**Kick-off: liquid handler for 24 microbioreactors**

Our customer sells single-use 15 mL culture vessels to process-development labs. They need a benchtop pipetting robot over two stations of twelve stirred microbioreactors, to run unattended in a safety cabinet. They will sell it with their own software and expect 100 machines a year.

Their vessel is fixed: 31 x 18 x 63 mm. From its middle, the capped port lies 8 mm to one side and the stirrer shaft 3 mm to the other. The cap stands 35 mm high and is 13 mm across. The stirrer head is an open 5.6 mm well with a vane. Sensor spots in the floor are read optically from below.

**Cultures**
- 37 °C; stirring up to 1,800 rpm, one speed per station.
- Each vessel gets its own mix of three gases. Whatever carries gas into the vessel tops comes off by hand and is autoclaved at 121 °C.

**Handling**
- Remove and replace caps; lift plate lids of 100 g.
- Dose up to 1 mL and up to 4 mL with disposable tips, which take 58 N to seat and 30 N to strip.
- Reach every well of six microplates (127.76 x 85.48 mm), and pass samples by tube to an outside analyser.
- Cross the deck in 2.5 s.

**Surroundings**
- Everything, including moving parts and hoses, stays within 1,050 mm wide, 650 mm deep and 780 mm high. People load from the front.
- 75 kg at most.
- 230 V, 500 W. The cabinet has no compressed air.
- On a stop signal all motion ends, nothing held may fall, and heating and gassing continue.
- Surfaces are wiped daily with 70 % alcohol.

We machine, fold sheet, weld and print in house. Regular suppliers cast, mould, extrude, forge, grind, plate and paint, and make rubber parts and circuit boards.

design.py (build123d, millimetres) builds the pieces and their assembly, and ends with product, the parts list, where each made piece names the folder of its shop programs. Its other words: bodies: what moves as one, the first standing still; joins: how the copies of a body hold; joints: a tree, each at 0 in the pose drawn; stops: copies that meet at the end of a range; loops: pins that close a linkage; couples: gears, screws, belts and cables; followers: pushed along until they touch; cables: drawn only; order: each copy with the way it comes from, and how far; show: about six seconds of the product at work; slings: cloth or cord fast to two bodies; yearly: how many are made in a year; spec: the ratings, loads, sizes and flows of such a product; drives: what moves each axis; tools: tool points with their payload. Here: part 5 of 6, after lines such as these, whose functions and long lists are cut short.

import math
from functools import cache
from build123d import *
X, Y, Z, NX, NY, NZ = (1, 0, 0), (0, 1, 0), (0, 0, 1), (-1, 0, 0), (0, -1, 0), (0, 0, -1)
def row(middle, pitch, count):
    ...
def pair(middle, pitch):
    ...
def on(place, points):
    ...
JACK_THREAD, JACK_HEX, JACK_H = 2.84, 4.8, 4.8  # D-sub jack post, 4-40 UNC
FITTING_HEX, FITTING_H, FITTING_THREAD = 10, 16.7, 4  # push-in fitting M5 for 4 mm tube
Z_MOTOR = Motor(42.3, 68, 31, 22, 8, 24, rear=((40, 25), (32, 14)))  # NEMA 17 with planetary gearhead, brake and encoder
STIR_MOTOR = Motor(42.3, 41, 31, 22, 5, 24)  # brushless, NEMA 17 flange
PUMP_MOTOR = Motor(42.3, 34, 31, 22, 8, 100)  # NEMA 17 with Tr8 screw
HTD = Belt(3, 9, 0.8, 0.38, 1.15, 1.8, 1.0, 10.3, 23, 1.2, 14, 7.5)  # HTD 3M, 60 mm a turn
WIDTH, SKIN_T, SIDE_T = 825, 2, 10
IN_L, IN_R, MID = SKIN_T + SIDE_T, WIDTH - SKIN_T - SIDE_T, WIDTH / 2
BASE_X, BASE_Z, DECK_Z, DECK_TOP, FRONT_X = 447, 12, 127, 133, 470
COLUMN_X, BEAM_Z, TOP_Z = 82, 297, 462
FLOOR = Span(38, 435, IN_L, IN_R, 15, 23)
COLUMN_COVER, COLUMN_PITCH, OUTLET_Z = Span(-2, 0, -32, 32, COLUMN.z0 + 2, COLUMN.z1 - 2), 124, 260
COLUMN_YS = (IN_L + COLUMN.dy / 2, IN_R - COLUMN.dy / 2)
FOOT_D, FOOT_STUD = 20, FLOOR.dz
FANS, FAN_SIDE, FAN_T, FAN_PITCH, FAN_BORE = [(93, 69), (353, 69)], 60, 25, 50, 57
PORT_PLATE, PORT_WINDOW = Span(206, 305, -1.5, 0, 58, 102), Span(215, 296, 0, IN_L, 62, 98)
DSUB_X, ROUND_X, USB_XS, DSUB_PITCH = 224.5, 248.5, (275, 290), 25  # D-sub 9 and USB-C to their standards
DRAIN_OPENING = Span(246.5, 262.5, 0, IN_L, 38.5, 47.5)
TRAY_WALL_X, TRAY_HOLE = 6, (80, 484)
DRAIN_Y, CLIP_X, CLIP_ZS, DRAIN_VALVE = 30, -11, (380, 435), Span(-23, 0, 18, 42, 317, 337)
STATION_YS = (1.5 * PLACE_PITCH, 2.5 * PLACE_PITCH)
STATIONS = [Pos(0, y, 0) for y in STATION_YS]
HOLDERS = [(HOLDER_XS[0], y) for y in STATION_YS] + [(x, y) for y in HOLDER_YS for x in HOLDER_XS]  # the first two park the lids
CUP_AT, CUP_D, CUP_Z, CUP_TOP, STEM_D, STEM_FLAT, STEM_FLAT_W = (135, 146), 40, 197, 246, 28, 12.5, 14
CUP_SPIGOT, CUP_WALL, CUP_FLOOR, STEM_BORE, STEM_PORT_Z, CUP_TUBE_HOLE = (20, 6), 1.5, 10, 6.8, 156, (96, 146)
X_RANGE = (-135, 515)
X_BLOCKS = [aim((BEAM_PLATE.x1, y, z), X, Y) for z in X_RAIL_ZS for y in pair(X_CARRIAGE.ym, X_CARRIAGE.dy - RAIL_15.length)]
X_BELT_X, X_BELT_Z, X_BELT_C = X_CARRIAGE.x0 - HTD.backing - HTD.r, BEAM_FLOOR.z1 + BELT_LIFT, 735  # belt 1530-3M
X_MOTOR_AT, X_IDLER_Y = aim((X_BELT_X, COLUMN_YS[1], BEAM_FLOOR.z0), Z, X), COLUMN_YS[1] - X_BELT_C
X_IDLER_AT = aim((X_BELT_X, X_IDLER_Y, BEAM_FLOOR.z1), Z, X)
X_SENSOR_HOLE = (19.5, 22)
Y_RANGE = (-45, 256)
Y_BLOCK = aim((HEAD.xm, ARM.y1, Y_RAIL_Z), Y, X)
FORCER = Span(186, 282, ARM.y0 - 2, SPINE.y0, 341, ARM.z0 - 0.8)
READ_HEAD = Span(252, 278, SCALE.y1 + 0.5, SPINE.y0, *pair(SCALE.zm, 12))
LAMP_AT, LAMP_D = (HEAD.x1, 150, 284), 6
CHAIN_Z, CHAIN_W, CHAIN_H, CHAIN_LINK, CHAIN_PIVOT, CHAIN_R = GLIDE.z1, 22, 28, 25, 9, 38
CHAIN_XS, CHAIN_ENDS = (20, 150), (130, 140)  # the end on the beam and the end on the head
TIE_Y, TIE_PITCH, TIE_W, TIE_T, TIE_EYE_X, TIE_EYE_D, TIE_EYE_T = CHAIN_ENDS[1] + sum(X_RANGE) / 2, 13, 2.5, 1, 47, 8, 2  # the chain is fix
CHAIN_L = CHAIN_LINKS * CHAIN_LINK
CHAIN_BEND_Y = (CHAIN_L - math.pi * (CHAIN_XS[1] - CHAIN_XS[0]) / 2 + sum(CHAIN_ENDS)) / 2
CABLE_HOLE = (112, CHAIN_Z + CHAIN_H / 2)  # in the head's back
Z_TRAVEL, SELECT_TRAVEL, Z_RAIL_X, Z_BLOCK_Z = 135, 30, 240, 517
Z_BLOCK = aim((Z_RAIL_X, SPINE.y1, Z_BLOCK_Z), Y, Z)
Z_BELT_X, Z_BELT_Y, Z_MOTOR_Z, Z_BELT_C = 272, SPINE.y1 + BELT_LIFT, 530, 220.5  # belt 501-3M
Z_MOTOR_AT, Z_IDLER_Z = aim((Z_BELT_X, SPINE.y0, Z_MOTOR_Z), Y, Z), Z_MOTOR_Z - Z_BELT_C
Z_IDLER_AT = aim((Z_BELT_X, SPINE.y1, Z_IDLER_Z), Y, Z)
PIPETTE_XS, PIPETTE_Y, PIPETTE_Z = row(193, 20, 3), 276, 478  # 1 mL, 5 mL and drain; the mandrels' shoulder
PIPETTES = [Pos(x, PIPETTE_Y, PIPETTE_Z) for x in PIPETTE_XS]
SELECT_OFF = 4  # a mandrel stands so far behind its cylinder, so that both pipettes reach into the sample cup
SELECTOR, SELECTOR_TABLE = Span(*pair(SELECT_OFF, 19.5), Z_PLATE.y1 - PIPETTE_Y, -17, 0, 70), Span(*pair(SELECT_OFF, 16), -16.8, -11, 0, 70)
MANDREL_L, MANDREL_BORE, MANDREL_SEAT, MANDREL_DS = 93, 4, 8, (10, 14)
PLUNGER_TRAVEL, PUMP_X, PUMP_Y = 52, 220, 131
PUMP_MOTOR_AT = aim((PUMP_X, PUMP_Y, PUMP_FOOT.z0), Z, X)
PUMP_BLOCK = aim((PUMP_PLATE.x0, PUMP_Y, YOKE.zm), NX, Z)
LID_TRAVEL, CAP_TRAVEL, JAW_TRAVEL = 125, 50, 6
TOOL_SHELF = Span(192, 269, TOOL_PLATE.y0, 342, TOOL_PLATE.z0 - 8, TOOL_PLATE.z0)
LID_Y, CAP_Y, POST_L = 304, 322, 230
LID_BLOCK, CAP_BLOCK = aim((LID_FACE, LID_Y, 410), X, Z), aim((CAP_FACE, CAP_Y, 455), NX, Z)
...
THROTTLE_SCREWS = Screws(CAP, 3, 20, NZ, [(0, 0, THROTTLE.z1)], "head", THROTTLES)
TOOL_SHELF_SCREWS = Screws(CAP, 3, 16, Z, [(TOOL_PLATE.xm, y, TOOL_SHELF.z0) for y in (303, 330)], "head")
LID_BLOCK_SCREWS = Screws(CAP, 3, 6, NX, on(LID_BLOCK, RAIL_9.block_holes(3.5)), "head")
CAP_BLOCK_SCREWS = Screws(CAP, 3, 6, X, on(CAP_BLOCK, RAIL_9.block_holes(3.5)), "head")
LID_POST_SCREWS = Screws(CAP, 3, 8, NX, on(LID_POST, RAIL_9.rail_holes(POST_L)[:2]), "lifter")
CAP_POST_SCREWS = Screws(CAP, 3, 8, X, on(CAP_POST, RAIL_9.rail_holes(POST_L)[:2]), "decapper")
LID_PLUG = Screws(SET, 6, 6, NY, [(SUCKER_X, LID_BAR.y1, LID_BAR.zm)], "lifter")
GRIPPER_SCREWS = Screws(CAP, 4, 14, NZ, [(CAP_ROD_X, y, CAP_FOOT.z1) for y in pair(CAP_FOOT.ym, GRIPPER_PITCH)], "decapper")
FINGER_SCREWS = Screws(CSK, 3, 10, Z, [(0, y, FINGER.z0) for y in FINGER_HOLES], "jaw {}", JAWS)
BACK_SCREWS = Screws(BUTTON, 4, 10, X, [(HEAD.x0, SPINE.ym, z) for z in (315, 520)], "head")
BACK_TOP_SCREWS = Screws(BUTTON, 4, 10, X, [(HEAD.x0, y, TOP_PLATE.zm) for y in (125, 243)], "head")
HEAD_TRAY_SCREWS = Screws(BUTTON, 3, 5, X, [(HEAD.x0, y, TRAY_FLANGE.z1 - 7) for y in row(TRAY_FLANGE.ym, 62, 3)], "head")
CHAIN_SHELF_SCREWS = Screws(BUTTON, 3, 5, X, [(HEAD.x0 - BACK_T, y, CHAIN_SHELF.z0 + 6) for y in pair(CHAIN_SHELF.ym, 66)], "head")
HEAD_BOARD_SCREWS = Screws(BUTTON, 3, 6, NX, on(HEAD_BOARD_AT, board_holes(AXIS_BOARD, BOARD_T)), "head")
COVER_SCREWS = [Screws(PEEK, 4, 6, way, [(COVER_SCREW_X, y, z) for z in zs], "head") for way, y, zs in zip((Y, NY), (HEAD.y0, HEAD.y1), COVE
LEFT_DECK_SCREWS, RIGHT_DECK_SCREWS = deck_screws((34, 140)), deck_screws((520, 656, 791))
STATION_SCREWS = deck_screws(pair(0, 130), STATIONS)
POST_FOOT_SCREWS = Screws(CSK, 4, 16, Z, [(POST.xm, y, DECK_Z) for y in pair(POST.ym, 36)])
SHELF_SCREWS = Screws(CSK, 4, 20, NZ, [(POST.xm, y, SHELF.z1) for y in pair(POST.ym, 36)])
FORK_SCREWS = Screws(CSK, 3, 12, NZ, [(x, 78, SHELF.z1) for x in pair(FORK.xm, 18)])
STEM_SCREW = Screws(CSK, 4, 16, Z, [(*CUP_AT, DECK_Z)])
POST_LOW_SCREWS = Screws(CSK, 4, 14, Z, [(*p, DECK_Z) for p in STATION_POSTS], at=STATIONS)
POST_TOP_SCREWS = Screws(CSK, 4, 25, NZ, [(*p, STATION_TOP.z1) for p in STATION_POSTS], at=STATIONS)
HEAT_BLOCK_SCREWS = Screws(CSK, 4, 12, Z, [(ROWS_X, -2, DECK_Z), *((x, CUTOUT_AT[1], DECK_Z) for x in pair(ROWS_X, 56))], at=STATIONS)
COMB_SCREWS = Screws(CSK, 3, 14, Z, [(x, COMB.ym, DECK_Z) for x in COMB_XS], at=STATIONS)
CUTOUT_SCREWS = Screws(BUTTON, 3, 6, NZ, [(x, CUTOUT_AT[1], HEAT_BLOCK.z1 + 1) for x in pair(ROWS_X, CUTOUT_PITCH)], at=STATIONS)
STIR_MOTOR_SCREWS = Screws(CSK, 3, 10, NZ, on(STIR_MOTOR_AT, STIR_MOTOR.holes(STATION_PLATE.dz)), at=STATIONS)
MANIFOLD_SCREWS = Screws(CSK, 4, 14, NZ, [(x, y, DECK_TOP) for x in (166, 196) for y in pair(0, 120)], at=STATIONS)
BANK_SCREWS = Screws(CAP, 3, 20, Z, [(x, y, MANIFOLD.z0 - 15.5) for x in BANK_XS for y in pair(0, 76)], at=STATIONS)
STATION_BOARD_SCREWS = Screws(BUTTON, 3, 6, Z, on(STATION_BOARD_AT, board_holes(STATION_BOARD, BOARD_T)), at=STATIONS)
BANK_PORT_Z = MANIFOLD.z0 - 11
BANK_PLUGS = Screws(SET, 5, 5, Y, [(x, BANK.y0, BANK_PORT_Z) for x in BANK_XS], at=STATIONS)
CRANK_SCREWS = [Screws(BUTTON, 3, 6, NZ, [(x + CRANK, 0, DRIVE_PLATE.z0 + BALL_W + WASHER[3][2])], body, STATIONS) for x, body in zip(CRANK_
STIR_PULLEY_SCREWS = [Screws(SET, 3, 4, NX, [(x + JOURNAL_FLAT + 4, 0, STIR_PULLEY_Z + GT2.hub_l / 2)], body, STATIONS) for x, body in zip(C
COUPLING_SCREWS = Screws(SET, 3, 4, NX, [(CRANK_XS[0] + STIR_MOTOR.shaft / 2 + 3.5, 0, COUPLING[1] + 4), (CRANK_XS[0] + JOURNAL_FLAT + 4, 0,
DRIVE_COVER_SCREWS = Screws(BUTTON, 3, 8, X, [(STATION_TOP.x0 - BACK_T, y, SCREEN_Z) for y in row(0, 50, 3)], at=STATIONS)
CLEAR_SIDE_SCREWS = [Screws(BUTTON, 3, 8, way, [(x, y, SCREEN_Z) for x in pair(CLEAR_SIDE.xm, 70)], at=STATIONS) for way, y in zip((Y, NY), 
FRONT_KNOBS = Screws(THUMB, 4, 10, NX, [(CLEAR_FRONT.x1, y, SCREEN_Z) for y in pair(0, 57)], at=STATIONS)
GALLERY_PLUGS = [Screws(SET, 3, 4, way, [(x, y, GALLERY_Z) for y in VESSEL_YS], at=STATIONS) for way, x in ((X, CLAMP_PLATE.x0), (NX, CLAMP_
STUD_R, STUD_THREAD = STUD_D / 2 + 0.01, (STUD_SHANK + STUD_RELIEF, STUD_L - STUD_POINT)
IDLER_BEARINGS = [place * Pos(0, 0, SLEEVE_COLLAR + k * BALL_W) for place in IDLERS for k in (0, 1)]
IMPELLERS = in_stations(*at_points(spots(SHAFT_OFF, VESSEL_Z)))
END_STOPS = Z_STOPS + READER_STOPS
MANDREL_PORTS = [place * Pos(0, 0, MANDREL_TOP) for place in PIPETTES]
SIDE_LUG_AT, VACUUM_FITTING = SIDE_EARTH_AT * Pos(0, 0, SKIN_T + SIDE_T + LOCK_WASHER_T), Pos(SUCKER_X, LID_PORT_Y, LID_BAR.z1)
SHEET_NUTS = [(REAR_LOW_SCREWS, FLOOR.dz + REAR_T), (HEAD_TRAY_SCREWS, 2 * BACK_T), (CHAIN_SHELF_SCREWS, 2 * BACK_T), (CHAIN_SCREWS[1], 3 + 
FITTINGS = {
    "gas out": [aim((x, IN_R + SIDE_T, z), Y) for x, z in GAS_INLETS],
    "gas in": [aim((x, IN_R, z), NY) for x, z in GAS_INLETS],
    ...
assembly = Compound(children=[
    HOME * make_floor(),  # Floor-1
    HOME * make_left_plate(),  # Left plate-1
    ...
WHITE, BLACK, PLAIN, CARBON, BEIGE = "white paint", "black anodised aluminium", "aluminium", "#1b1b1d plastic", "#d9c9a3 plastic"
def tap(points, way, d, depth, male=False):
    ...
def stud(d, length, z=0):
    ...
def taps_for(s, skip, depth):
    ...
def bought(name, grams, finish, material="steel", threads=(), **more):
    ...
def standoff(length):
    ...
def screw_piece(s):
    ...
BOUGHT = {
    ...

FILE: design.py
    "Sensor hub": bought("passive junction box for seven sensor leads", 20, "black plastic", "plastic"),
    "Gas elbow": bought("extended banjo barb M5 for 2 mm tube, with sealing washers", 3.5, "nickel", "brass", stud(5, FITTING_THREAD)),
    "Gas nipple": bought("barbed nipple M3 for 2 mm tube, with sealing washer", 0.6, "nickel", "brass", stud(3, BARB_THREAD)),
    "Suction stem": bought("vacuum cup holder M5", 8, "nickel", "brass", tap([(0, 0, 0)], Z, 5, FITTING_THREAD, male=True)),
    "Suction cup": bought("flat ribbed vacuum cup 34", 3, "black rubber", "rubber NBR"),
    "Lid switch": bought("plunger contact switch M5, 24 V 20 mA", 5, "stainless steel", threads=tap([(0, 0, 0)], Z, 5, LID_BAR.dz, male=True)),
    "Vacuum pump": bought("miniature diaphragm vacuum pump with check valve and normally shut vent valve, 0.5 bar, 24 V 3 W", 60, "white plastic", "aluminium", tap([VACUUM_INTAKE], NY, 5, FITTING_THREAD + 2)),
    "Vacuum filter": bought("suction filter M5 for 3 mm tube, with water-tight PTFE membrane", 3, "white plastic", "plastic", stud(5, FITTING_THREAD)),
    "Air valve block": bought("block of six 4/2 solenoid air valves with spring return, 24 V 1 W each", 210, "grey plastic", "aluminium"),
    "Valve bank": bought("bank of twelve miniature gas solenoid valves, normally shut, with base gasket and shift register, 24 V 0.5 W each", 110, "grey plastic", "aluminium", [t for y, way in ((BANK.y0, Y), (BANK.y1, NY)) for t in tap([(0, y, BANK_PORT_Z - MANIFOLD.z0)], way, 5, 6)]),
    "Drain valve": bought("solenoid pinch valve for 4 mm silicone tube, 24 V 3 W", 45, "black plastic", "plastic"),
    "Tube clip": bought("screw-on tube clip 4", 2, "black plastic", "nylon"),
    "Compressor": bought("diaphragm compressor with 0.1 L tank and pressure switch, 6 bar, 24 V 30 W", 620, "grey paint", "aluminium"),
    "Heater": bought("cartridge heater 6 x 120, 24 V 50 W", 20, "stainless steel"),
    "Probe": bought("Pt1000 temperature probe 3 x 25, class A", 2, "stainless steel"),
    "Thermal cut-out": bought("bimetal thermostat, opens at 60 C, 10 A", 5, "black plastic", "plastic"),
    "Home sensor": bought("inductive proximity sensor, NPN open collector, range 2.5 mm, 24 V 10 mA", 5, "black plastic", "plastic"),
    "Lamp": bought("pilot lamp M6, amber LED, 24 V 20 mA", 2, "#f07a18 plastic", "brass", stud(LAMP_D, 10)),
    "Lamp nut": bought("panel nut M6", 0.45, "nickel", "brass", tap([(0, 0, 0)], Z, LAMP_D, 2)),
    "Fan": bought("fan 60 x 25, 24 V 2 W", 64, "black plastic", "plastic"),
    "Mains inlet": bought("IEC C14 inlet with switch and fuse T6.3 A, 250 V 10 A", 30, "black plastic", "plastic"),

    "Power supply": bought("enclosed power supply, 100 to 240 V in, 24 V 21 A 500 W, 30 A for 3 s, at least 88 % efficient", 1300, PLAIN, "aluminium", taps_for(SUPPLY_SCREWS, FLOOR.dz, 4.5)),
    "Fuse block": bought("block of twelve blade fuses in two circuits with negative bus bar, 32 V 30 A", 220, "black plastic", "plastic"),
    "X drive": bought("closed-loop stepper drive, 24 V 5 A", 280, "black paint", "aluminium"),
    "Y drive": bought("servo drive for linear motors, 24 V 3 A, 9 A peak", 90, "black paint", "aluminium"),
    "Stop relay": bought("safety relay with an instant signal contact and two contactors of 25 A in series, delayed 0.5 s, 24 V coils", 420, "yellow plastic", "plastic"),
    "Data socket": bought("D-sub 9 socket with 4-40 inserts", 9, "black plastic", threads=tap([(0, y, 0) for y in pair(0, DSUB_PITCH)], NZ, JACK_THREAD, 3)),
    "Jack post": bought("D-sub jack post 4-40", 0.7, "nickel", "brass", stud(JACK_THREAD, JACK_H)),
    "Stop socket": bought("circular panel socket M16, 4 poles, with cap", 22, "nickel", "brass", stud(16, 12)),
    "Panel nut": bought("panel nut M16 x 1", 3, "nickel", "brass", tap([(0, 0, 0)], Z, 16, 3)),
    "USB socket": bought("USB-C panel socket with flange", 2, "black plastic", "plastic"),
    "Foot": bought("rubber foot 20 x 15 with stud M6", 9, "black rubber", "rubber", tap([(0, 0, 0)], Z, 6, FOOT_STUD, male=True)),
    "Cable chain": bought(f"one-piece cable carrier 16 x 22 inside, least radius {CHAIN_R}, {CHAIN_L} long, for side mounting, with end brackets and tie combs", round(0.318 * CHAIN_L), "black plastic", "TPE"),  # bends as a whole
    "Chain tie": bought(f"cable tie {TIE_W} wide with screw eye M3, 80 N", 0.5, "black plastic", "nylon", flexible=True),
    "Short standoff": standoff(SHORT_STANDOFF), "Long standoff": standoff(LONG_STANDOFF),
    **{s.name: screw_piece(s) for s in FASTENINGS},
}
PLANNED = {"Guide stud": stud(5, STUD_THREAD[1] - STUD_THREAD[0], STUD_THREAD[1]), "Knob": tap([(0, 0, 0)], Z, 5, KNOB_THREAD)}


def one(*names):
    return [f"{name}-1" for name in names]


def some(name, *numbers):
    return [f"{name}-{n}" for n in numbers]


def share(name, count, k):
    """The copies that belong to the k-th of several like units."""
    return some(name, *range(k * count + 1, (k + 1) * count + 1))


def fittings(key):
    keys = list(FITTINGS)
    first = 1 + sum(len(FITTINGS[k]) for k in keys[:keys.index(key)])
    return some("Fitting", *range(first, first + len(FITTINGS[key])))


def crank_bearing(station, shaft, level):
    return len(IDLER_BEARINGS) + 6 * station + 3 * shaft + level + 1


def bearing(n):
    return [f"Inner ring-{n}", f"Outer ring-{n}"]


BOTH, TWELVE, THREE = range(len(STATIONS)), range(12), range(len(PIPETTES))
MANDRELS, MANDREL_FITTINGS = ["Small mandrel-1", "Large mandrel-1", "Small mandrel-2"], [*fittings("mandrels"), "Drain barb-1"]
REAR_NUTS, TRAY_NUTS, BACK_NUTS, SHELF_NUTS = (some("Small clinch nut", *numbers) for numbers in ((1, 2, 3, 4), (5, 6, 7), (8, 9), (10, 11)))
BODIES = {
    "frame": [],
    "X rotor": one("X motor shaft", "X pulley"),
    "X idler": ["Idler-1", *some("Outer ring", 1, 2)],
    "carriage": one("X carriage", "X belt clamp", "Arm bracket", "Arm", "Y rail", "Magnet track", "Optical scale") + share("X block", 4, 0)
    + [f"{name}-{n}" for name in ("Y stop", "Y pad", "Arm dowel", "Dowel") for n in (1, 2)],
    "head": one("Y block", "Spine", "Forcer", "Read head", "Top plate", "Z rail", "Z motor", "Z belt", "Pump plate", "Pump foot", "Pump rail", "Pump motor", "Barrel", "Y drive", "Air valve block", "Vacuum pump", "Vacuum filter", "Sensor hub",
                "Tool plate", "Tool shelf", "Lifter cylinder", "Decapper cylinder", "Head back", "Head tray", "Chain shelf", "Head cover", "Louvre strip", "Lamp", "Lamp nut")
    + ["Idler sleeve-2", "Tensioner-2", "Home sensor-2", "Axis board-2", "Grommet-3"] + [f"{name}-{n}" for name in ("Inner ring", "Dowel") for n in (3, 4)]
    + [f"{name}-{n}" for name in ("End stop", "Stop pad", "Post block") for n in (1, 2)] + share("Flow control", len(THROTTLES), 0)
    + share("Clinch standoff", 4, 0) + share("Clinch nut", 6, 0) + TRAY_NUTS + BACK_NUTS + SHELF_NUTS + fittings("barrel"),
    "Z rotor": one("Z motor shaft", "Z pulley"),
    "Z idler": ["Idler-2", *some("Outer ring", 3, 4)],
    "Z slide": one("Z block", "Z plate", "Z belt clamp") + share("Selector", 3, 0),
    **{f"pipette {k + 1}": [f"Selector table-{k + 1}", f"Mandrel holder-{k + 1}", MANDRELS[k], MANDREL_FITTINGS[k]] for k in THREE},
    "pump rotor": one("Pump spindle"),
    "yoke": one("Pump block", "Yoke", "Pump nut", "Small piston", "Large piston", "Small piston seal", "Large piston seal"),
    "lifter": one("Tool post", "Lifter rod", "Lifter bar", "Lid switch", "Vacuum fitting") + some("Suction stem", 1, 2) + some("Suction cup", 1, 2),
    "decapper": ["Tool post-2"] + one("Decapper rod", "Decapper foot", "Gripper", "Gripper switch"),
    **{f"jaw {k}": [f"Jaw-{k}", f"Finger-{k}"] for k in (1, 2)},
    "reader rotor": one("Reader spindle"),
    "reader slide": one("Reader block", "Reader slide", "Reader nut", "Cross stage"),
    "reader": one("Cross table", "Optical head"),
}
for k in BOTH:
    for shaft, name in enumerate(("crank", "follower")):
        BODIES[f"{name} {k + 1}"] = [f"{part}-{2 * k + shaft + 1}" for part in ("Crankshaft", "Stirrer pulley", "Crank washer")] + some("Inner ring", *[crank_bearing(k, shaft, level) for level in range(3)])
    BODIES[f"crank {k + 1}"] += [f"Stirrer motor shaft-{k + 1}", f"Coupling-{k + 1}"]
    BODIES[f"orbit {k + 1}"] = [f"Drive plate-{k + 1}", f"Stirrer plate-{k + 1}"] + share("Stirrer pin", 12, k) + share("Guide stud", 2, 2 * k + 1) + share("Knob", 2, 2 * k + 1) + some("Outer ring", *[crank_bearing(k, shaft, 2) for shaft in (0, 1)])
BODIES.update({f"impeller {n + 1}": [f"Impeller-{n + 1}"] for n in range(len(IMPELLERS))})
for s in FASTENINGS:
    for k in range(len(s.at)):
        BODIES[s.body.format(k + 1)] += s.copies(k)

JOINS = [  # screws, studs and rod ends also have threadlocker, and plugs have thread sealant
    ["Magnet track-1", "Arm-1", "glue"], ["Optical scale-1", "Arm-1", "glue"], ["Louvre strip-1", "Head cover-1", "glue"],
    *[[f"Stop pad-{n + 1}", f"End stop-{n + 1}", "glue"] for n in range(len(END_STOPS))], *[[f"{axis} pad-{n}", f"{axis} stop-{n}", "glue"] for axis in "XY" for n in (1, 2)],
    *[[part, f"Station plate-{k + 1}", "glue"] for k in BOTH for part in [f"Riser seal-{k + 1}", *share("Pane", 2, k)]],  # silicone, which also fills the lead bush
    *[[f"Seam strip-{n}", f"Station plate-{plate}", "glue"] for n, plate in enumerate((1, 1, 2), 1)],
    *[[f"Boss plug-{n}", f"Boss-{2 * n - 1}", "press"] for n in (1, 2)],
    *[[f"Dowel-{n}", plate, "press"] for n, plate in enumerate(one("X carriage", "X carriage", "Spine", "Spine"), 1)],
    *[[pin, f"{plate}-{k + 1}", "press"] for k in BOTH for side, plate in enumerate(("Station top", "Drive plate")) for pin in share("Guide stud", 2, 2 * k + side)],
    ["Sample cup-1", "Cup seal-1", "press"], *[[f"Lead bush-{n}", f"Station plate-{n}", "press"] for n in (1, 2)],
    *[[f"Grommet-{n}", sheet, "snap"] for n, sheet in enumerate(one("Outlet cover", "Cable guard", "Head back"), 1)],
    *[[nut, f"{sheet}-1", "press"] for sheet, nuts in (("Rear panel", REAR_NUTS), ("Head tray", TRAY_NUTS), ("Chain shelf", SHELF_NUTS)) for nut in nuts],
    *[[nut, "Head back-1", "press"] for nut in BACK_NUTS + share("Clinch nut", 6, 0) + share("Clinch standoff", 4, 0)],
    *[[tie, "Cable chain-1", "tie"] for tie in some("Chain tie", 1, 2)],
    *[[socket, "Port plate-1", "glue"] for socket in some("USB socket", 1, 2)],
    *[[dowel, "Arm bracket-1", "press"] for dowel in some("Arm dowel", 1, 2)],
    *[[f"Suction cup-{n}", f"Suction stem-{n}", "press"] for n in (1, 2)],
    *[[f"Deck pin-{n + 1}", plate, "press"] for n, plate in enumerate(some("Station plate", 1, 1, 2, 2) + ["Right deck-1"] * 12 + ["Left deck-1"])],
    *[[f"Plate holder-{n + 1}", plate, "rests"] for n, plate in enumerate(some("Station plate", 1, 2) + ["Right deck-1"] * 6)],
    *[[f"{part}-{k + 1}", f"Heat block-{k + 1}", "glue"] for k in BOTH for part in ("Heater", "Probe")],  # heat-conducting silicone
    *[[pin, f"Stirrer plate-{k + 1}", "glue"] for k in BOTH for pin in share("Stirrer pin", 12, k)],  # bearing retainer
    *[[f"Outer ring-{n + 1}", f"Idler-{n // 2 + 1}", "press"] for n in range(len(IDLER_BEARINGS))],
    *[[f"Outer ring-{crank_bearing(k, shaft, level)}", f"{plate}-{k + 1}", "press"] for k in BOTH for shaft in (0, 1) for level, plate in enumerate(("Station top", "Station top", "Drive plate"))],
    *[[f"Inner ring-{crank_bearing(k, shaft, level)}", f"Crankshaft-{2 * k + shaft + 1}", "glue"] for k in BOTH for shaft in (0, 1) for level in (0, 1)],  # bearing retainer
]


def joint(name, parent, body, at, axis, travel=None):
    """A slide if it has a travel, else an endless hinge."""
    at = list(at.position) if isinstance(at, Location) else list(at)
    return {"name": name, "type": "slide" if travel else "hinge", "on": parent, "moves": body, "at": at, "axis": list(axis), **({"range": list(travel)} if travel else {})}


def over(x, y, tool):
    """The X and Y values that bring a tool of the head over a place on the deck."""
    return {"X": y - tool[1], "Y": x - tool[0]}


WELL, LID_PARK, PORT = HOLDERS[2], HOLDERS[1], (ROWS_X + VESSEL_OFF + PORT_OFF, STATION_YS[1] + VESSEL_YS[3])
PIPETTE_TIP, SUCKER_MIDDLE = (PIPETTE_XS[0], PIPETTE_Y), (SUCKER_X, LID_PIN_AT[1])
JOINTS = [
    joint("X", "frame", "carriage", X_BLOCKS[0], Y, X_RANGE),
    joint("X rotor", "frame", "X rotor", X_MOTOR_AT, Z), joint("X idler", "frame", "X idler", X_IDLER_AT, Z),
    joint("Y", "carriage", "head", Y_BLOCK, X, Y_RANGE),
    joint("Z", "head", "Z slide", Z_BLOCK, NZ, (0, Z_TRAVEL)),
    joint("Z rotor", "head", "Z rotor", Z_MOTOR_AT, Y), joint("Z idler", "head", "Z idler", Z_IDLER_AT, Y),
    *[joint(f"select {k + 1}", "Z slide", f"pipette {k + 1}", PIPETTES[k], NZ, (0, SELECT_TRAVEL)) for k in THREE],
    joint("plunger", "head", "yoke", PUMP_BLOCK, Z, (0, PLUNGER_TRAVEL)), joint("pump rotor", "head", "pump rotor", PUMP_MOTOR_AT, Z),
    {**joint("lid lifter", "head", "lifter", LID_BLOCK, NZ, (0, LID_TRAVEL)), "after": over(*WELL, SUCKER_MIDDLE)},  # it comes down only over a plate
    joint("decapper", "head", "decapper", CAP_BLOCK, NZ, (0, CAP_TRAVEL)),
    *[joint(f"jaw {k}", "decapper", f"jaw {k}", GRIPPER_AT, on(turn, [Y])[0], (0, JAW_TRAVEL)) for k, turn in enumerate(JAW_TURNS, 1)],
    joint("reader X", "frame", "reader slide", READER_BLOCK, Y, READER_RANGE), joint("reader rotor", "frame", "reader rotor", READER_MOTOR_AT, Y),
    joint("reader Y", "reader slide", "reader", (ROWS_X, READER_Y, CROSS_STAGE.z1), X, CROSS_RANGE),
    *[j for k, y in enumerate(STATION_YS, 1) for j in (
        joint(f"stirrer {k}", "frame", f"crank {k}", (CRANK_XS[0], y, STATION_TOP.zm), Z),
        joint(f"follower {k}", "frame", f"follower {k}", (CRANK_XS[1], y, STATION_TOP.zm), Z),
        joint(f"orbit {k}", f"crank {k}", f"orbit {k}", (CRANK_XS[0] + CRANK, y, DRIVE_PLATE.zm), Z))],
    *[joint(f"impeller {n}", "frame", f"impeller {n}", place, Z) for n, place in enumerate(IMPELLERS, 1)],
]


def stops(name, travel, low, high=None):
    return [{"joint": name, "at": at, "between": between} for at, between in zip(travel, (low, high or low))]


STOPS = [
    *stops("X", X_RANGE, ["X block-3", "X pad-1"], ["X block-4", "X pad-2"]),
    *stops("Y", Y_RANGE, ["Y block-1", "Y pad-1"], ["Y block-1", "Y pad-2"]),
    *stops("Z", (0, Z_TRAVEL), ["Z block-1", "Stop pad-2"], ["Z block-1", "Stop pad-1"]),
    *stops("reader X", READER_RANGE, ["Reader block-1", "Stop pad-3"], ["Reader block-1", "Stop pad-4"]),
    *stops("reader Y", CROSS_RANGE, one("Cross table", "Cross stage")),
    *stops("plunger", (0, PLUNGER_TRAVEL), one("Yoke", "Pump foot"), [PUMP_NUT_SCREWS.copies()[0], "Barrel-1"]),  # it homes against the foot, at low current
    *stops("lid lifter", (0, LID_TRAVEL), one("Lifter rod", "Lifter cylinder")),
    *stops("decapper", (0, CAP_TRAVEL), one("Decapper rod", "Decapper cylinder")),
    *[s for n in (1, 2, 3) for s in stops(f"select {n}", (0, SELECT_TRAVEL), [f"Selector table-{n}", f"Selector-{n}"])],
    *[s for n in (1, 2) for s in stops(f"jaw {n}", (0, JAW_TRAVEL), [f"Jaw-{n}", "Gripper-1"])],
]
LOOPS = [{"between": [f"orbit {k}", f"follower {k}"], "at": [CRANK_XS[1] + CRANK, y, DRIVE_PLATE.zm], "axis": list(Z)} for k, y in enumerate(STATION_YS, 1)]
FOLLOWERS = [{"joint": f"impeller {n}", "between": [f"Impeller-{n}", f"Stirrer pin-{n}"], "pushed": True} for n in range(1, len(IMPELLERS) + 1)]
BELT_TURN, PUMP_LEAD, READER_LEAD = HTD.teeth * HTD.pitch, 2, 8  # mm a turn
COUPLES = [
    {"follows": "X rotor", "drive": "X", "ratio": 360 / BELT_TURN, "between": one("X pulley", "X belt clamp"), "belt": "X belt-1"},
    {"follows": "X idler", "drive": "X rotor", "between": ["Idler-1", "X pulley-1"], "belt": "X belt-1"},
    {"follows": "Z rotor", "drive": "Z", "ratio": -360 / BELT_TURN, "between": one("Z pulley", "Z belt clamp"), "belt": "Z belt-1"},
    {"follows": "Z idler", "drive": "Z rotor", "between": ["Idler-2", "Z pulley-1"], "belt": "Z belt-1"},
    {"follows": "pump rotor", "drive": "plunger", "ratio": -360 / PUMP_LEAD, "between": one("Pump spindle", "Pump nut"), "unit": True},
    {"follows": "reader rotor", "drive": "reader X", "ratio": -360 / READER_LEAD, "between": one("Reader spindle", "Reader nut"), "unit": True},
    *[{"follows": f"follower {k}", "drive": f"stirrer {k}", "ratio": 1, "between": some("Stirrer pulley", 2 * k, 2 * k - 1), "belt": f"Stirrer belt-{k}"} for k in (1, 2)],
]


def drive(name, by, rated, peak, speed, brake=False):
    return {"joint": name, "by": by, "rated": rated, "peak": peak, "speed": speed, "brake": brake}


DRIVES = [
    drive("X", one("X motor", "X motor shaft"), 63, 125, 400),  # half and all of 1.2 N m on a radius of 9.55
    drive("Y", one("Magnet track", "Forcer"), 30, 30, 400),  # its drive is held to the lasting force, which spares the supply
    drive("Z", one("Z motor", "Z motor shaft"), 79, 158, 150, brake=True),  # half and all of 1.5 N m
    drive("plunger", one("Pump motor", "Pump spindle"), 100, 200, 11),  # 1 mL a second from the large bore
    drive("lid lifter", one("Lifter cylinder", "Lifter rod"), 39, 47, 150, brake=True),  # its end lock holds it up without air
    drive("decapper", one("Decapper cylinder", "Decapper rod"), 39, 47, 100, brake=True),
    drive("reader X", one("Reader motor", "Reader spindle"), 60, 120, 100),
    drive("reader Y", one("Cross stage", "Cross table"), 10, 20, 40),
    *[drive(f"select {n}", [f"Selector-{n}", f"Selector table-{n}"], 88, 110, 100) for n in (1, 2, 3)],  # 120 N less the spring, and 88 N at 5 bar: it bears the 58 N that seat a tip
    *[drive(f"jaw {n}", ["Gripper-1", f"Jaw-{n}"], 15, 45, 30) for n in (1, 2)],  # the spring grips, air opens; one piston moves both jaws alike
    *[drive(f"stirrer {n}", [f"Stirrer motor-{n}", f"Stirrer motor shaft-{n}"], 0.06, 0.18, 12000) for n in (1, 2)],  # 2,000 rpm
]
TOOLS = [
    *[{"on": mandrel, "at": [x, PIPETTE_Y, PIPETTE_Z - MANDREL_L], "payload_kg": 0.01} for mandrel, x in zip(MANDRELS, PIPETTE_XS)],
    {"on": "Lifter bar-1", "at": [SUCKER_X, LID_PIN_AT[1], LID_BAR.z0 - SUCKER_H], "payload_kg": 0.1},
    {"on": "Gripper-1", "at": list((GRIPPER_AT * Pos(0, 0, PRONG.z0)).position), "payload_kg": 0.01},
]

# ---------------------------------------------------------------- cables and tubes
# Mains 100 to 240 V: inlet with switch and fuse -> supply; the floor plate and the right side are earthed at screws of their own.
# The supply gives 24 V, 21 A, and 30 A for 3 s, to the fuse block; the loads take 17.4 A at most, as the two heaters take turns and the Y drive is held to 30 N. 5 V is made on each board.
# Circuit +24V is always on. Its fuses: each station 4 A (heater 2.1 A, valves 0.75 A); base board 2 A; head board 2 A; the stop relay's coils 1 A.
# Circuit +24M passes the stop relay's 25 A contactors. Its fuses: X drive 5 A; Y drive 10 A (2 A at the forcer's lasting 30 N; a lead of 1.5 mm2 of its own);
#   the drivers of each axis board 3 A; each stirrer 2 A; compressor and dump valve 3 A. A board takes both circuits by a VH plug of 10 A a pin.
# Stop: the button on the stop socket opens RUN, a core of the bus, and all drives brake; 0.5 s later the contactors open and the dump valve vents the air.
#   The gripper's valve drops out with RUN, so that its jaws can only close. The other air valves keep their state, the end locks hold the raised tools, the gripper's spring keeps its cap, and the vacuum its lid. Fans, heating and gassing go on.
# Base board: drive (step, direction, enable, RUN; back come ready and homed) -> X drive -> X motor and encoder; driver A -> reader motor 1.5 A; driver B -> cross stage 0.6 A;
#   fans; coil -> drain valve; sensors <- X, reader and cross stage home, air pressure, gas pressure; optical head; stop <- relay; bus <- data socket, on to the stations and the head.
# Head board: drive -> Y drive -> forcer, and read head with reference and limits; driver A -> Z motor 1.5 A; encoder <- Z encoder; coil -> Z brake (closes without power);
#   driver B -> pump motor 1.2 A; fan 1 -> lamp; six air valves; vacuum pump and its vent; sensor 1 <- Z home; tools <- hub <- both ends of the lifter, the decapper and
#   the three selectors, the gripper's switch and the lid switch. X and Y move only while the tools report that they are up. This board ends the bus.
# Station board: stirrer motor 1.1 A; heater through the thermal cut-out; probe, read to 0.01 K by a 16-bit converter; three valve banks, chained on a power lead and a serial lead.
# Air: compressor -> dump valve -> valve block -> three selectors (a line each, through a flow control), gripper (one line), lifter and decapper (two each, the lower through a flow control).
# Vacuum: suction cups -> lifter bar -> coiled tube -> filter -> pump.
# Gas: inlet -> regulator, 0.5 bar -> bank -> manifold gallery -> restrictor, 1 mL a minute -> tube -> station top -> clamp plate gallery -> sparge tube. A station's tubes
#   are plugged in from the open bay to its right. Drain: third mandrel -> barb -> silicone tube through the pinch valve -> outer pump.
# A single lead to an electric part is a sheathed cable with all its cores; the returns meet on the fuse block's negative bar.
BLACK_LEAD, GREY_LEAD, PALE_TUBE, BLUE_TUBE = "black rubber", "grey rubber", "#e4e0cc rubber", "#3f78c8 plastic"


def lead(d, finish, *way):
    """A cable along corners, each rounded to 3.2 diameters or to its fourth number; a body's name holds for the corners after it."""
    body, corners, through = "frame", [], []
    for item in way:
        if isinstance(item, str):
            body = item
        else:
            corners.append((body, Vector(*item[:3]), item[3] if len(item) > 3 else 3.2 * d))
    runs = [b[1] - a[1] for a, b in zip(corners, corners[1:])]
    for (body, p, r), before, after in zip(corners, [None, *runs], [*runs, None]):
        if before is None or after is None:
            marks = [(p, after if before is None else before)]
        else:
            cut = max(r * math.tan(math.radians(before.get_angle(after)) / 2), 1)
            marks = [(p - before.normalized() * cut, before), (p + after.normalized() * cut, after)]
        through += [[body, [round(v, 1) for v in at], [round(v, 3) for v in heading.normalized()]] for at, heading in marks]
    return {"d": d, "finish": finish, "through": through}


def plug(place, at, rise, off=0):
    """The last two corners of a cable that comes straight down into a board's plug, off pitches from its middle."""
    return on(place, [(at[0] + 2.5 * off, at[1], PLUG_H + up) for up in (rise, 0)])


def base_plug(name, rise=20):
    return plug(BASE_BOARD_AT, AXIS_PLUGS[name], rise)


def head_plug(name, rise=11, off=0):
    return plug(HEAD_BOARD_AT, AXIS_PLUGS[name], rise, off)


def station_plug(k, name, rise=14, off=0):
    return plug(STATIONS[k] * STATION_BOARD_AT, STATION_PLUGS[name], rise, off)


def mouth(place, rise=14):
    """The first two corners of a tube that leaves a fitting."""
    return on(place, [(0, 0, FITTING_H - 3), (0, 0, FITTING_H + rise)])


def terminal(k, rise=22):
    return [(TERMINAL_XS[k], TERMINAL_Y, SUPPLY.zm + 5 + up) for up in (rise, 0)]


def fuse(k, rise=20):
    """The first two corners of a lead that leaves the k-th way of the fuse block."""
    return [(FUSES.xm, row(FUSES.ym, 14, 7)[k], FUSES.z1 + up) for up in (0, rise)]


def socket(k, rise=14):
    """The first two corners of a lead that leaves the k-th socket of the sensor hub."""
    return [(row(HUB.xm, 5, 8)[k], HUB.ym, HUB.z1 + up) for up in (0, rise)]


def throttle(k):
    """The left and the right end of a flow control."""
    return on(THROTTLES[k], [(0, y, THROTTLE.zm) for y in (THROTTLE.y0, THROTTLE.y1)])


def up_column(u, v, z=85):
    """From the base up the left column and out of its back; u and v set the cable off the bundle's middle."""
    y, hole = COLUMN_YS[0] + u, OUTLET_Z + v
    return [(32 + v, y + 50, z + u), (32 + v, y, z + u), (32 + v, y, hole), (-17 + v, y, hole)]


def in_head(x, u, v):
    """A corner in line with the head's grommet."""
    return x, CABLE_HOLE[0] - u, CABLE_HOLE[1] + v


def through_chain(u, v):
    (rear, front), z, y = (CHAIN_XS[0] + u, CHAIN_XS[1] - u), CHAIN_Z + CHAIN_H / 2 + v, CHAIN_BEND_Y + (CHAIN_XS[1] - CHAIN_XS[0]) / 2 - u
    r = (front - rear) / 2 - 1
    return [(rear, TRAY_HOLE[0] - u, TRAY_HOLE[1] + v), (rear, CHAIN_ENDS[0] - 5, z), (rear, y, z, r), (front, y, z, r), "head", (front, CHAIN_ENDS[1], z), in_head(front, u, v)]


def to_head(u, v):
    return [*up_column(u, v), (-14 + v, TRAY_HOLE[0] - u, 350), (-14 + v, TRAY_HOLE[0] - u, TRAY_HOLE[1] + v), *through_chain(u, v)]


def coil(x, y, r, z0, z1, turns):
    return [(x + r * sx, y + r * sy, z0 + (z1 - z0) * (k + 0.5) / (4 * turns), 0.95 * r) for k, (sx, sy) in enumerate([(1, -1), (1, 1), (-1, 1), (-1, -1)] * turns)]


def station_leads(k):
    def here(*points):
        return on(STATIONS[k], points)

    (hole_x, hole_y), under = LEAD_HOLE, MANIFOLD.z0 + BANK.z0
    barb, nipples = RISER_TOP + BARB_L, spots(GAS_OFF, STATION_TOP.z0 - NIPPLE_HEX_H - BARB_L)
    front = [lead(GAS_TUBE, PALE_TUBE, *here((RISER_X, lane, barb), (RISER_X, lane, barb + 3), (RISER_X - 7, lane, high), (RISER_X - 7, COMB.ym, high), (x, COMB.ym, high), (x, y, high), (x, y, z)))
             for (x, y, z), lane, high in zip(nipples[:6], LANES[::-2], COMB_ZS)]  # round the end of the rows, through the combs
    rear = [lead(GAS_TUBE, PALE_TUBE, *here((RISER_X, lane, barb), (RISER_X, lane, 158), (x, y, 170), (x, y, z))) for (x, y, z), lane in zip(nipples[6:], LANES[::2])]
    return [
        lead(3, BLACK_LEAD, *station_plug(k, "motor", 11)[::-1], *here((CRANK_XS[0], 0, 68), (CRANK_XS[0], 0, DECK_Z - STIR_MOTOR.length))),
        *[lead(3, finish, *station_plug(k, "valves", off=1.2 * s)[::-1], *here((136, y, 64), (136, y, BANK_PORT_Z), (BANK_XS[0] - BANK.dx / 2, y, BANK_PORT_Z)))
          for s, y, finish in ((-1, -47, BLACK_LEAD), (1, -40, GREY_LEAD))],
        *[lead(1.6, finish, *here((a, y, under), (a, y, under - 5.5), (b, y, under - 5.5), (b, y, under)))
          for a, b in zip(BANK_XS, BANK_XS[1:]) for y, finish in ((a - BANK_XS[0] - 20, BLACK_LEAD), (a - BANK_XS[0] - 15, GREY_LEAD))],
        *[lead(1.6, "red rubber", *station_plug(k, "heater", off=s * 0.8)[::-1], *here((hole_x + 1.2 + s, hole_y - 1.8, 64), (hole_x + 1.2 + s, hole_y - 1.8, HEATER[2] - s), (222, hole_y, HEATER[2] - s), (ROWS_X + s, hole_y, HEATER[2] - s), (ROWS_X + s, HEAT_BLOCK.y1, HEATER[2] - s)))
          for s in (-1, 1)],
        lead(1.6, GREY_LEAD, *station_plug(k, "probe", 18)[::-1], *here((hole_x + 1.5, hole_y + 1.5, 60), (hole_x + 1.5, hole_y + 1.5, 150), (203, 62, 150), (203, 40, PROBE[2]), (203, 0, PROBE[2]), PROBE_AT.position)),
        *[lead(1.6, "red rubber", *station_plug(k, "cut-out", 10, s * 0.8)[::-1],
               *here((hole_x - 2.2, hole_y + s, 68), (hole_x - 2.2, hole_y + s, 160), (202 + s, hole_y + s, 181), (202 + s, tab, 181), (ROWS_X, tab, 181), (ROWS_X, tab, CUTOUT_AT[2] + 19)))
          for s, tab in zip((-1, 1), pair(CUTOUT_AT[1], CUTOUT_TABS))],
        *[lead(4, BLUE_TUBE, *mouth(bank), (*mouth(bank)[1][:2], z), (bank.position.X, y, z), (REGULATORS.x1, y, z))
          for bank, y, z in zip(FITTINGS[f"banks {k + 1}"], REGULATOR_YS, [(50, 50, 50), (42, 37, 32)][k])],
        *front, *rear,
    ]


LOOP_TOPS = (686, 666, 642)
SWITCH_COIL = (177, 325, 7)  # the lid switch's twin lead is coiled, and stretches with the lifter
LID_TOP, CAP_TOP = (TOOL_SHELF.z1 + travel + CYLINDER_DEAD for travel in (LID_TRAVEL, CAP_TRAVEL))
CABLES = [
    *[lead(2.5, colour, (x, WIDTH - 24, 70), (x, 782, 70), *terminal(k)) for k, (x, colour) in enumerate(((148, "#7a4a26 rubber"), (156, "#2a55b0 rubber"), (164, "#8fb32a rubber")))],
    lead(2.5, "#8fb32a rubber", (172, WIDTH - 24, 70), (172, 785, 70), (172, 785, 45), (EARTH_AT[0] - 9, EARTH_AT[1], 35), (EARTH_AT[0] - 9, EARTH_AT[1], FLOOR.z1 + 1)),
    lead(2.5, "#8fb32a rubber", (180, WIDTH - 24, 78), (180, 788, 78), *on(SIDE_LUG_AT, [(-9, 0, 24), (-9, 0, EARTH_LUG_T)])),
    lead(7, BLACK_LEAD, *terminal(8, 32)[::-1], (236, 715, 80), (236, 690, 42), (255, 662, 42), (255, FUSES.y1 - 11, 42)),
    lead(7, BLACK_LEAD, (FUSES.x1, 630, 38), (338, 630, 38), (338, 668, 38), (324, 694, 72), (324, 730, 72), (STOP_RELAY.x0, 730, 72)),
    lead(4, BLACK_LEAD, *fuse(0), (232, 511, 66), (157, 511, 60), *station_plug(1, "power", 18)),
    lead(4, BLACK_LEAD, *fuse(1), (224, 521, 72), (148, 521, 70), (148, 485, 57), (148, 325, 57), *station_plug(0, "power", 21)),
    lead(4, BLACK_LEAD, *fuse(2), (232, 560, 70), (232, 525, 46), (210, 490, 46), (210, 180, 46), (COMPRESSOR.xm, 158, 46), (COMPRESSOR.xm, COMPRESSOR.y0 + 88, 46)),
    lead(2.5, BLACK_LEAD, (COMPRESSOR.x0, 84, 36), (140, 84, 36), (128, 100, 36), (DUMP_VALVE.x1, 100, 36)),
    lead(4, BLACK_LEAD, *fuse(5), (320, 655, 66), *base_plug("power", 26)),
    lead(4, BLACK_LEAD, *fuse(6), (FUSES.xm, 695, 73), (FUSES.xm, 695, X_DRIVE.z1)),
    lead(4, GREY_LEAD, *base_plug("drive")[::-1], (310, 615, 50), (310, X_DRIVE.y0 + 11, 50)),
    lead(5, BLACK_LEAD, (270, 760, X_DRIVE.z1), (270, 760, 100), (230, COLUMN_YS[1], 100), (X_BELT_X, COLUMN_YS[1], 100), (X_BELT_X, COLUMN_YS[1], BEAM_Z - 76)),
    lead(4, GREY_LEAD, (ROUND_X, 10.5, PORT_PLATE.zm), (ROUND_X, 52, PORT_PLATE.zm), (422, 52, 110), (422, 680, 110), (422, 730, 70), (STOP_RELAY.x1, 730, 70)),
    lead(3, GREY_LEAD, (365, STOP_RELAY.y0 + 11, 78), (365, 540, 78), *base_plug("stop", 32)),
    lead(4, GREY_LEAD, (DSUB_X, 12, PORT_PLATE.zm), (DSUB_X, 82, PORT_PLATE.zm), (260, 82, 100), (412, 82, 100), (412, 600, 100), *base_plug("bus", 52)),
    lead(3, BLACK_LEAD, (USB_XS[0], 8.5, PORT_PLATE.zm), (USB_XS[0], 30, PORT_PLATE.zm), (USB_XS[0], 60, 64), (250, 110, 64), (210, 160, 62), *station_plug(0, "USB", 16)),
    lead(3, BLACK_LEAD, (USB_XS[1], 8.5, PORT_PLATE.zm), (USB_XS[1], 46, PORT_PLATE.zm), (325, 62, 76), (404, 72, 90), (404, 490, 90), *base_plug("USB", 40)),
    lead(2.5, BLACK_LEAD, (FANS[0][0], IN_L + FAN_T, 69), (FANS[0][0], 52, 69), (140, 52, 26), (140, 507, 26), (335, 507, 26), (335, 531, 50), *base_plug("fan 2", 14)),
    lead(2.5, BLACK_LEAD, (FANS[1][0], IN_L + FAN_T, 69), (FANS[1][0], 54, 69), (388, 75, 56), (388, 490, 56), (370, 540, 60), *base_plug("fan 1")),
    lead(3.5, BLACK_LEAD, (READER_SCREW_X, 130, 67), (READER_SCREW_X, 130, 86), (380, 130, 86), (380, 490, 72), (374, 580, 68), *base_plug("motor A", 26)),
    lead(3, BLACK_LEAD, "reader slide", (CROSS_STAGE.x1, READER_Y - 6, 68), (355, READER_Y - 6, 68), (355, READER_Y - 74, 46, 10), "frame", (355, 335, 30), (355, 470, 30), (345, 510, 66), (345, 550, 66), *base_plug("motor B", 24)),
    lead(2, GREY_LEAD, "reader slide", (CROSS_STAGE.x1, READER_Y + 6, 68), (362, READER_Y + 6, 68), (362, READER_Y - 66, 48, 10), "frame", (362, 335, 30), (362, 470, 30), (400, 500, 62), (400, 545, 62), *base_plug("sensor 3")),
    lead(3, GREY_LEAD, "reader", (ROWS_X + 7.5, READER_Y, 100), (290, READER_Y, 100), (310, READER_Y - 40, 108), "reader slide", (369, READER_Y - 20, 100), (369, READER_Y - 60, 55, 14),
         "frame", (369, 335, 36), (369, 455, 36), (395, 480, 68), (395, 570, 68), *base_plug("optics", 26)),
    lead(2, GREY_LEAD, (261, READER_Y - 10, 27), (261, 172, 27), (238, 172, 27), (238, 498, 30), (414, 498, 30), (414, 508, 54), *base_plug("sensor 5", 14)),
    lead(2, GREY_LEAD, (X_SENSOR_HOLE[0], 35, 404), (*X_SENSOR_HOLE, 404), (*X_SENSOR_HOLE, 280), (22, 32, 200), (22, 32, 110), (44, 90, 36), (44, 504.5, 30), (422, 504.5, 26), (428, 508, 50), (428, 534, 58), *base_plug("sensor 4", 17)),
    lead(2, GREY_LEAD, (COMPRESSOR.x1, 80, 32), (216, 80, 32), (216, 502, 36), (424, 502, 36), (431, 520, 66), (431, 556, 66), *base_plug("sensor 2", 24)),
    lead(2, GREY_LEAD, (100, REGULATORS.y1 - 12, 52), (100, 516, 52), (225, 516, 40), (300, 516, 40), (320, 530, 84), (400, 566, 84), *base_plug("sensor 1", 36)),
    lead(3, BLACK_LEAD, *base_plug("coil", 46)[::-1], (300, 655, 86), (250, 640, 92), (56, 640, 92), (56, 130, 92), *up_column(-7, 0, 99), (-17, 38, 300), (-14, 38, DRAIN_VALVE.z0)),
    lead(3, GREY_LEAD, *base_plug("bus out", 34)[::-1], (310, 600, 72), (305, 504, 72), (236, 504, 52), (140, 505, 52), (140, 460, 52), *station_plug(1, "bus", 24)),
    lead(3, GREY_LEAD, *station_plug(1, "bus out", 22)[::-1], (205, 310, 56), *station_plug(0, "bus", 26)),
    *station_leads(0), *station_leads(1),
    *[lead(4, BLUE_TUBE, *mouth(inlet), (x, mouth(inlet)[1][1] - 20, inlet.position.Z), (x, 730, z), (x, 530, z), (50, 505, z), (50, y, z), (REGULATORS.x0, y, z))
      for inlet, y, x, z in zip(FITTINGS["gas in"], REGULATOR_YS, (72, 78, 84), (40, 48, 56))],
    lead(4, PALE_TUBE, *mouth(FITTINGS["cup"][0], CUP_AT[0] - STEM_FLAT - FITTING_H - CUP_TUBE_HOLE[0]), (*CUP_TUBE_HOLE, 95), (215, 160, 90), (258, 110, 80), (258, 90, DRAIN_OPENING.zm), (258, 2, DRAIN_OPENING.zm)),

    lead(4, BLACK_LEAD, *fuse(3, 26), (40, 585, 79), (40, 140, 79), *to_head(3.7, 3.7), in_head(197, 3.7, 3.7), *head_plug("power", 14)),
    lead(5, BLACK_LEAD, *fuse(4, 26), (48, 599, 84), (48, 140, 84), *to_head(0, 0), in_head(192, 0, 0), (192, 174, 492), (246, 168, 492), (291, 168, 478), (291, 168, 400), (291, 120, 375), (Y_DRIVE.x1, 120, 375)),
    lead(3.5, GREY_LEAD, *station_plug(0, "bus out", 22)[::-1], (130, 222, 56), (60, 170, 70), *to_head(3.7, -3.7), in_head(182, 3.7, -3.7), (201, 122, 458), *head_plug("bus", 18)),
    lead(4, BLUE_TUBE, (COMPRESSOR.x0, 75, 48), (136, 75, 48), (128, 88, 48), (DUMP_VALVE.x1, 88, 48)),
    lead(4, BLUE_TUBE, (DUMP_VALVE.x0, 110, 48), (68, 110, 48), (50, 135, 66), *to_head(-3.7, -3.7), in_head(184, -3.7, -3.7), (188, 176, 477), (278, 176, 477), (278, AIR_VALVES.y1, 466)),
    lead(4, PALE_TUBE, (251, 2, DRAIN_OPENING.zm), (251, 85, DRAIN_OPENING.zm), (228, 150, 54), (200, 168, 54), (70, 160, 60), *up_column(-3.7, 3.7)[:-1], (-16, 43, OUTLET_Z + 4), (DRAIN_VALVE.x0 + 5, DRAIN_Y, 305), (DRAIN_VALVE.x0 + 5, DRAIN_Y, 345),
         (CLIP_X, DRAIN_Y, 368), (CLIP_X, DRAIN_Y, 450), (-18, DRAIN_Y, 488), (-14, TRAY_HOLE[0] + 3.7, TRAY_HOLE[1] + 3.7), *through_chain(-3.7, 3.7),
         in_head(182, -3.7, 3.7), (196, 176, 520), (231, 160, 545), (234, 160, 600), (244, 180, LOOP_TOPS[1], 40), (257, 280, LOOP_TOPS[1], 40), (255, 282, 610), "pipette 3", (PIPETTE_XS[2], PIPETTE_Y, 585), mouth(MANDREL_PORTS[2])[0]),

    *[lead(4, BLACK_LEAD, "head", mouth(start)[0], (PUMP_X, start.position.Y, 530), (208 + 5 * k, 116 + 5 * k, 580), (212 + 5 * k, 116 + 5 * k, LOOP_TOPS[0] - 3 * k, 65), (220 + 5 * k, 262, LOOP_TOPS[0] - 3 * k, 65),
           f"pipette {2 - k}", (205 - 12 * k, 272, 590), (end.position.X, PIPETTE_Y, 545), mouth(end)[0]) for k, (start, end) in enumerate(zip(FITTINGS["barrel"][::-1], FITTINGS["mandrels"][::-1]))],
    *[lead(3, BLACK_LEAD, "head", (278 - 4 * k, AIR_VALVES.y1, 455), (278 - 4 * k, 176 + 4 * k, 455), (297, 182 + 4 * k, 490), (298, 102 + 4 * k, 570), (x, 98 + 4 * k, 570), throttle(k + 2)[0]) for k, x in enumerate(SELECT_THROTTLE_XS)],
    *[lead(3, BLACK_LEAD, "head", throttle(k + 2)[1], (SELECT_THROTTLE_XS[k], 183, 570), (267, 178 - 4 * k, 600), (263, 178 - 4 * k, LOOP_TOPS[0] + 4 * k - 4, 45),
           (230, 258 + 4 * k, LOOP_TOPS[0] + 4 * k - 4, 45), "Z slide", (x + 12, 258, 610), (x + SELECT_OFF + 4, 255, 580), (x + SELECT_OFF + 4, 255, PIPETTE_Z + SELECTOR.z1)) for k, x in enumerate(PIPETTE_XS)],
    lead(3, BLACK_LEAD, "head", (258, AIR_VALVES.y1, 462), (258, 172, 462), (229, 185, 490), (229, 185, LOOP_TOPS[2], 35), (258, 320, LOOP_TOPS[2], 50), (275, 330, 540), "decapper", (281, 330, 400), (279, 326, GRIPPER_AT.position.Z + GRIPPER_H)),
    lead(3, BLACK_LEAD, "head", (262, AIR_VALVES.y1, 448), (262, 178, 448), (224, 190, 480), (224, 190, LOOP_TOPS[2] - 8, 35), (250, 316, LOOP_TOPS[2] - 8, 45), (CAP_ROD_X, CAP_Y, 540), (CAP_ROD_X, CAP_Y, CAP_TOP)),
    lead(3, BLACK_LEAD, "head", (254, AIR_VALVES.y1, 441), (254, 169, 441), (216, 182, 462), (216, 190, 520), (216, 190, 582), (223, 222, 584), (223, 270, 584), (LID_ROD_X, LID_Y, 580), (LID_ROD_X, LID_Y, LID_TOP)),
    *[lead(3, BLUE_TUBE, "head", (x, AIR_VALVES.y1, z), (x, 182, z), (rise, 194, z + 24), (rise, 194, 574), (throttle(k)[0][0], 212, 570), throttle(k)[0]) for k, (x, z, rise) in enumerate(((254, 470, 211), (266, 470, 233)))],
    *[lead(3, BLUE_TUBE, "head", throttle(k)[1], *way, (down, y, way[-1][2]), (down, y, TOOL_SHELF.z1 + 7), (port, y, TOOL_SHELF.z1 + 7))
      for k, (way, down, y, port) in enumerate((([(THROTTLE_XS[0], 290, 570), (200, 290, 572)], 184, LID_Y, LID_ROD_X - 7), ([(THROTTLE_XS[1], 290, 570), (248, 306, 590)], 277, CAP_Y, CAP_ROD_X + 7)))],
    lead(2.5, BLACK_LEAD, "head", *head_plug("vacuum", 9)[::-1], (200, 186, 450), (190, 194, 520), (190, 194, 578), (VACUUM_PUMP.xm, 208, 580), (VACUUM_PUMP.xm, VACUUM_PUMP.y0, VACUUM_PUMP.zm)),
    lead(3, BLACK_LEAD, "head", (VACUUM_PUMP.xm, VACUUM_PUMP.y1 + FILTER_L - 3, VACUUM_PUMP.zm), (VACUUM_PUMP.xm, 354, VACUUM_PUMP.zm), (200, 354, VACUUM_PUMP.zm), (190, 348, 480), *coil(198, 353.5, 9.6, 460, 400, 4),
         "lifter", *coil(198, 353.5, 9.6, 400, 370, 2), (SUCKER_X, LID_PORT_Y, 350), mouth(VACUUM_FITTING)[0]),

    lead(3.5, BLACK_LEAD, "head", *head_plug("motor A", 18)[::-1], (201, 95, 400), (203, 95, 500), (235, 95, 502), (Z_BELT_X, 96, 495), (Z_BELT_X, 150, 495), (Z_BELT_X, 150, Z_MOTOR_Z - Z_MOTOR.side / 2)),
    lead(2.5, GREY_LEAD, "head", *head_plug("encoder", 9)[::-1], (191, 94, 360), (190, 94, 530), (240, 94, 547), (Z_BELT_X, 94, 547), (Z_BELT_X, 94, Z_MOTOR_Z), (Z_BELT_X, 102, Z_MOTOR_Z)),
    lead(2.5, GREY_LEAD, "head", *head_plug("coil", 9)[::-1], (200, 168, 465), (203, 166, 500), (Z_BELT_X - 6, 166, 500), (Z_BELT_X - 6, 128, 500), (Z_BELT_X - 6, 128, Z_MOTOR_Z - 19)),
    lead(3, BLACK_LEAD, "head", *head_plug("motor B", 13)[::-1], (194, 96, 290), (PUMP_X, 96, 290), (PUMP_X, PUMP_Y - PUMP_MOTOR.side / 2, 290)),
    lead(3, GREY_LEAD, "head", *head_plug("drive", 22)[::-1], (205, 94, 365), (262, 93, 355), (262, Y_DRIVE.y0, 355)),
    lead(3, BLACK_LEAD, "head", (Y_DRIVE.x1, 140, FORCER.zm), (293, 140, FORCER.zm), (293, 185, FORCER.zm), (FORCER.x1, 185, FORCER.zm)),
    lead(2.5, GREY_LEAD, "head", (READ_HEAD.x1, 202, READ_HEAD.zm), (297, 202, READ_HEAD.zm), (297, 202, 345), (297, 130, 345), (Y_DRIVE.x1, 130, 345)),
    lead(3, GREY_LEAD, "head", *head_plug("valves", 14)[::-1], (210, 168, 420), (262, 168, 420), (262, AIR_VALVES.y1, 420)),
    lead(3, BLACK_LEAD, "head", (LAMP_AT[0] - 14, *LAMP_AT[1:]), (262, *LAMP_AT[1:]), (250, 165, LAMP_AT[2]), (192, 165, LAMP_AT[2]), (192, 125, 300), *head_plug("fan 1", 10)),
    lead(2, GREY_LEAD, "head", (Z_SENSOR.position.X, 223, 520), (Z_SENSOR.position.X, 223, 498), (195, 223, 492), (184, 190, 465), (196, 169, 455), (204, 168, 400), (200, 166, 365), *head_plug("sensor 1", 10)),

    lead(4, GREY_LEAD, "head", *head_plug("tools", 18)[::-1], (196, 169, 415), (180, 169, 462), (176, 186, 520), (186, 186, 545), (186, 186, 596), *socket(0, 20)[::-1]),
    *[lead(1.6, BLACK_LEAD, "head", *socket(k + 1, 30), (230 + 3 * k, 238, LOOP_TOPS[2] + 8, 8), (230 + 3 * k, 258, LOOP_TOPS[2] + 8, 8), "Z slide", (x + SELECT_OFF - 5, 255, 575), (x + SELECT_OFF - 5, 255, PIPETTE_Z + SELECTOR.z1))
      for k, x in enumerate(PIPETTE_XS)],
    lead(1.6, GREY_LEAD, "head", *socket(4, 10), (LID_ROD_X, LID_Y + REED.ym, 586), (LID_ROD_X, LID_Y + REED.ym, LID_TOP - 17)),
    lead(1.6, GREY_LEAD, "head", *socket(5, 14), (250, 300, 592), (CAP_ROD_X - 6, 313, 575), (CAP_ROD_X - 6, 313, 520), (CAP_ROD_X, CAP_Y + REED.ym, 490), (CAP_ROD_X, CAP_Y + REED.ym, CAP_TOP - 17)),
    lead(1.6, GREY_LEAD, "head", *socket(6, 40), (262, 312, LOOP_TOPS[2] - 16, 30), (279, 314, 570), (279, 314, 540), "decapper", (283.5, 312, 400), on(GRIPPER_AT, [(*SWITCH_AT, GRIPPER_H - 6)])[0]),
    *[lead(1.6, GREY_LEAD, "lifter", *[(LID_PIN_AT[0] + s, LID_PIN_AT[1], z) for z in (LID_BAR.z1 + 4, 345 + s)], *coil(*SWITCH_COIL, 350 + s, 410 + s, 4),
           "head", *coil(*SWITCH_COIL, 410 + s, 470 + s, 4), (172 + s, 292, 500), (172 + s, 292, 590), *[(x + s, y, z) for x, y, z in socket(7, 18)[::-1]]) for s in (-1, 1)],
]
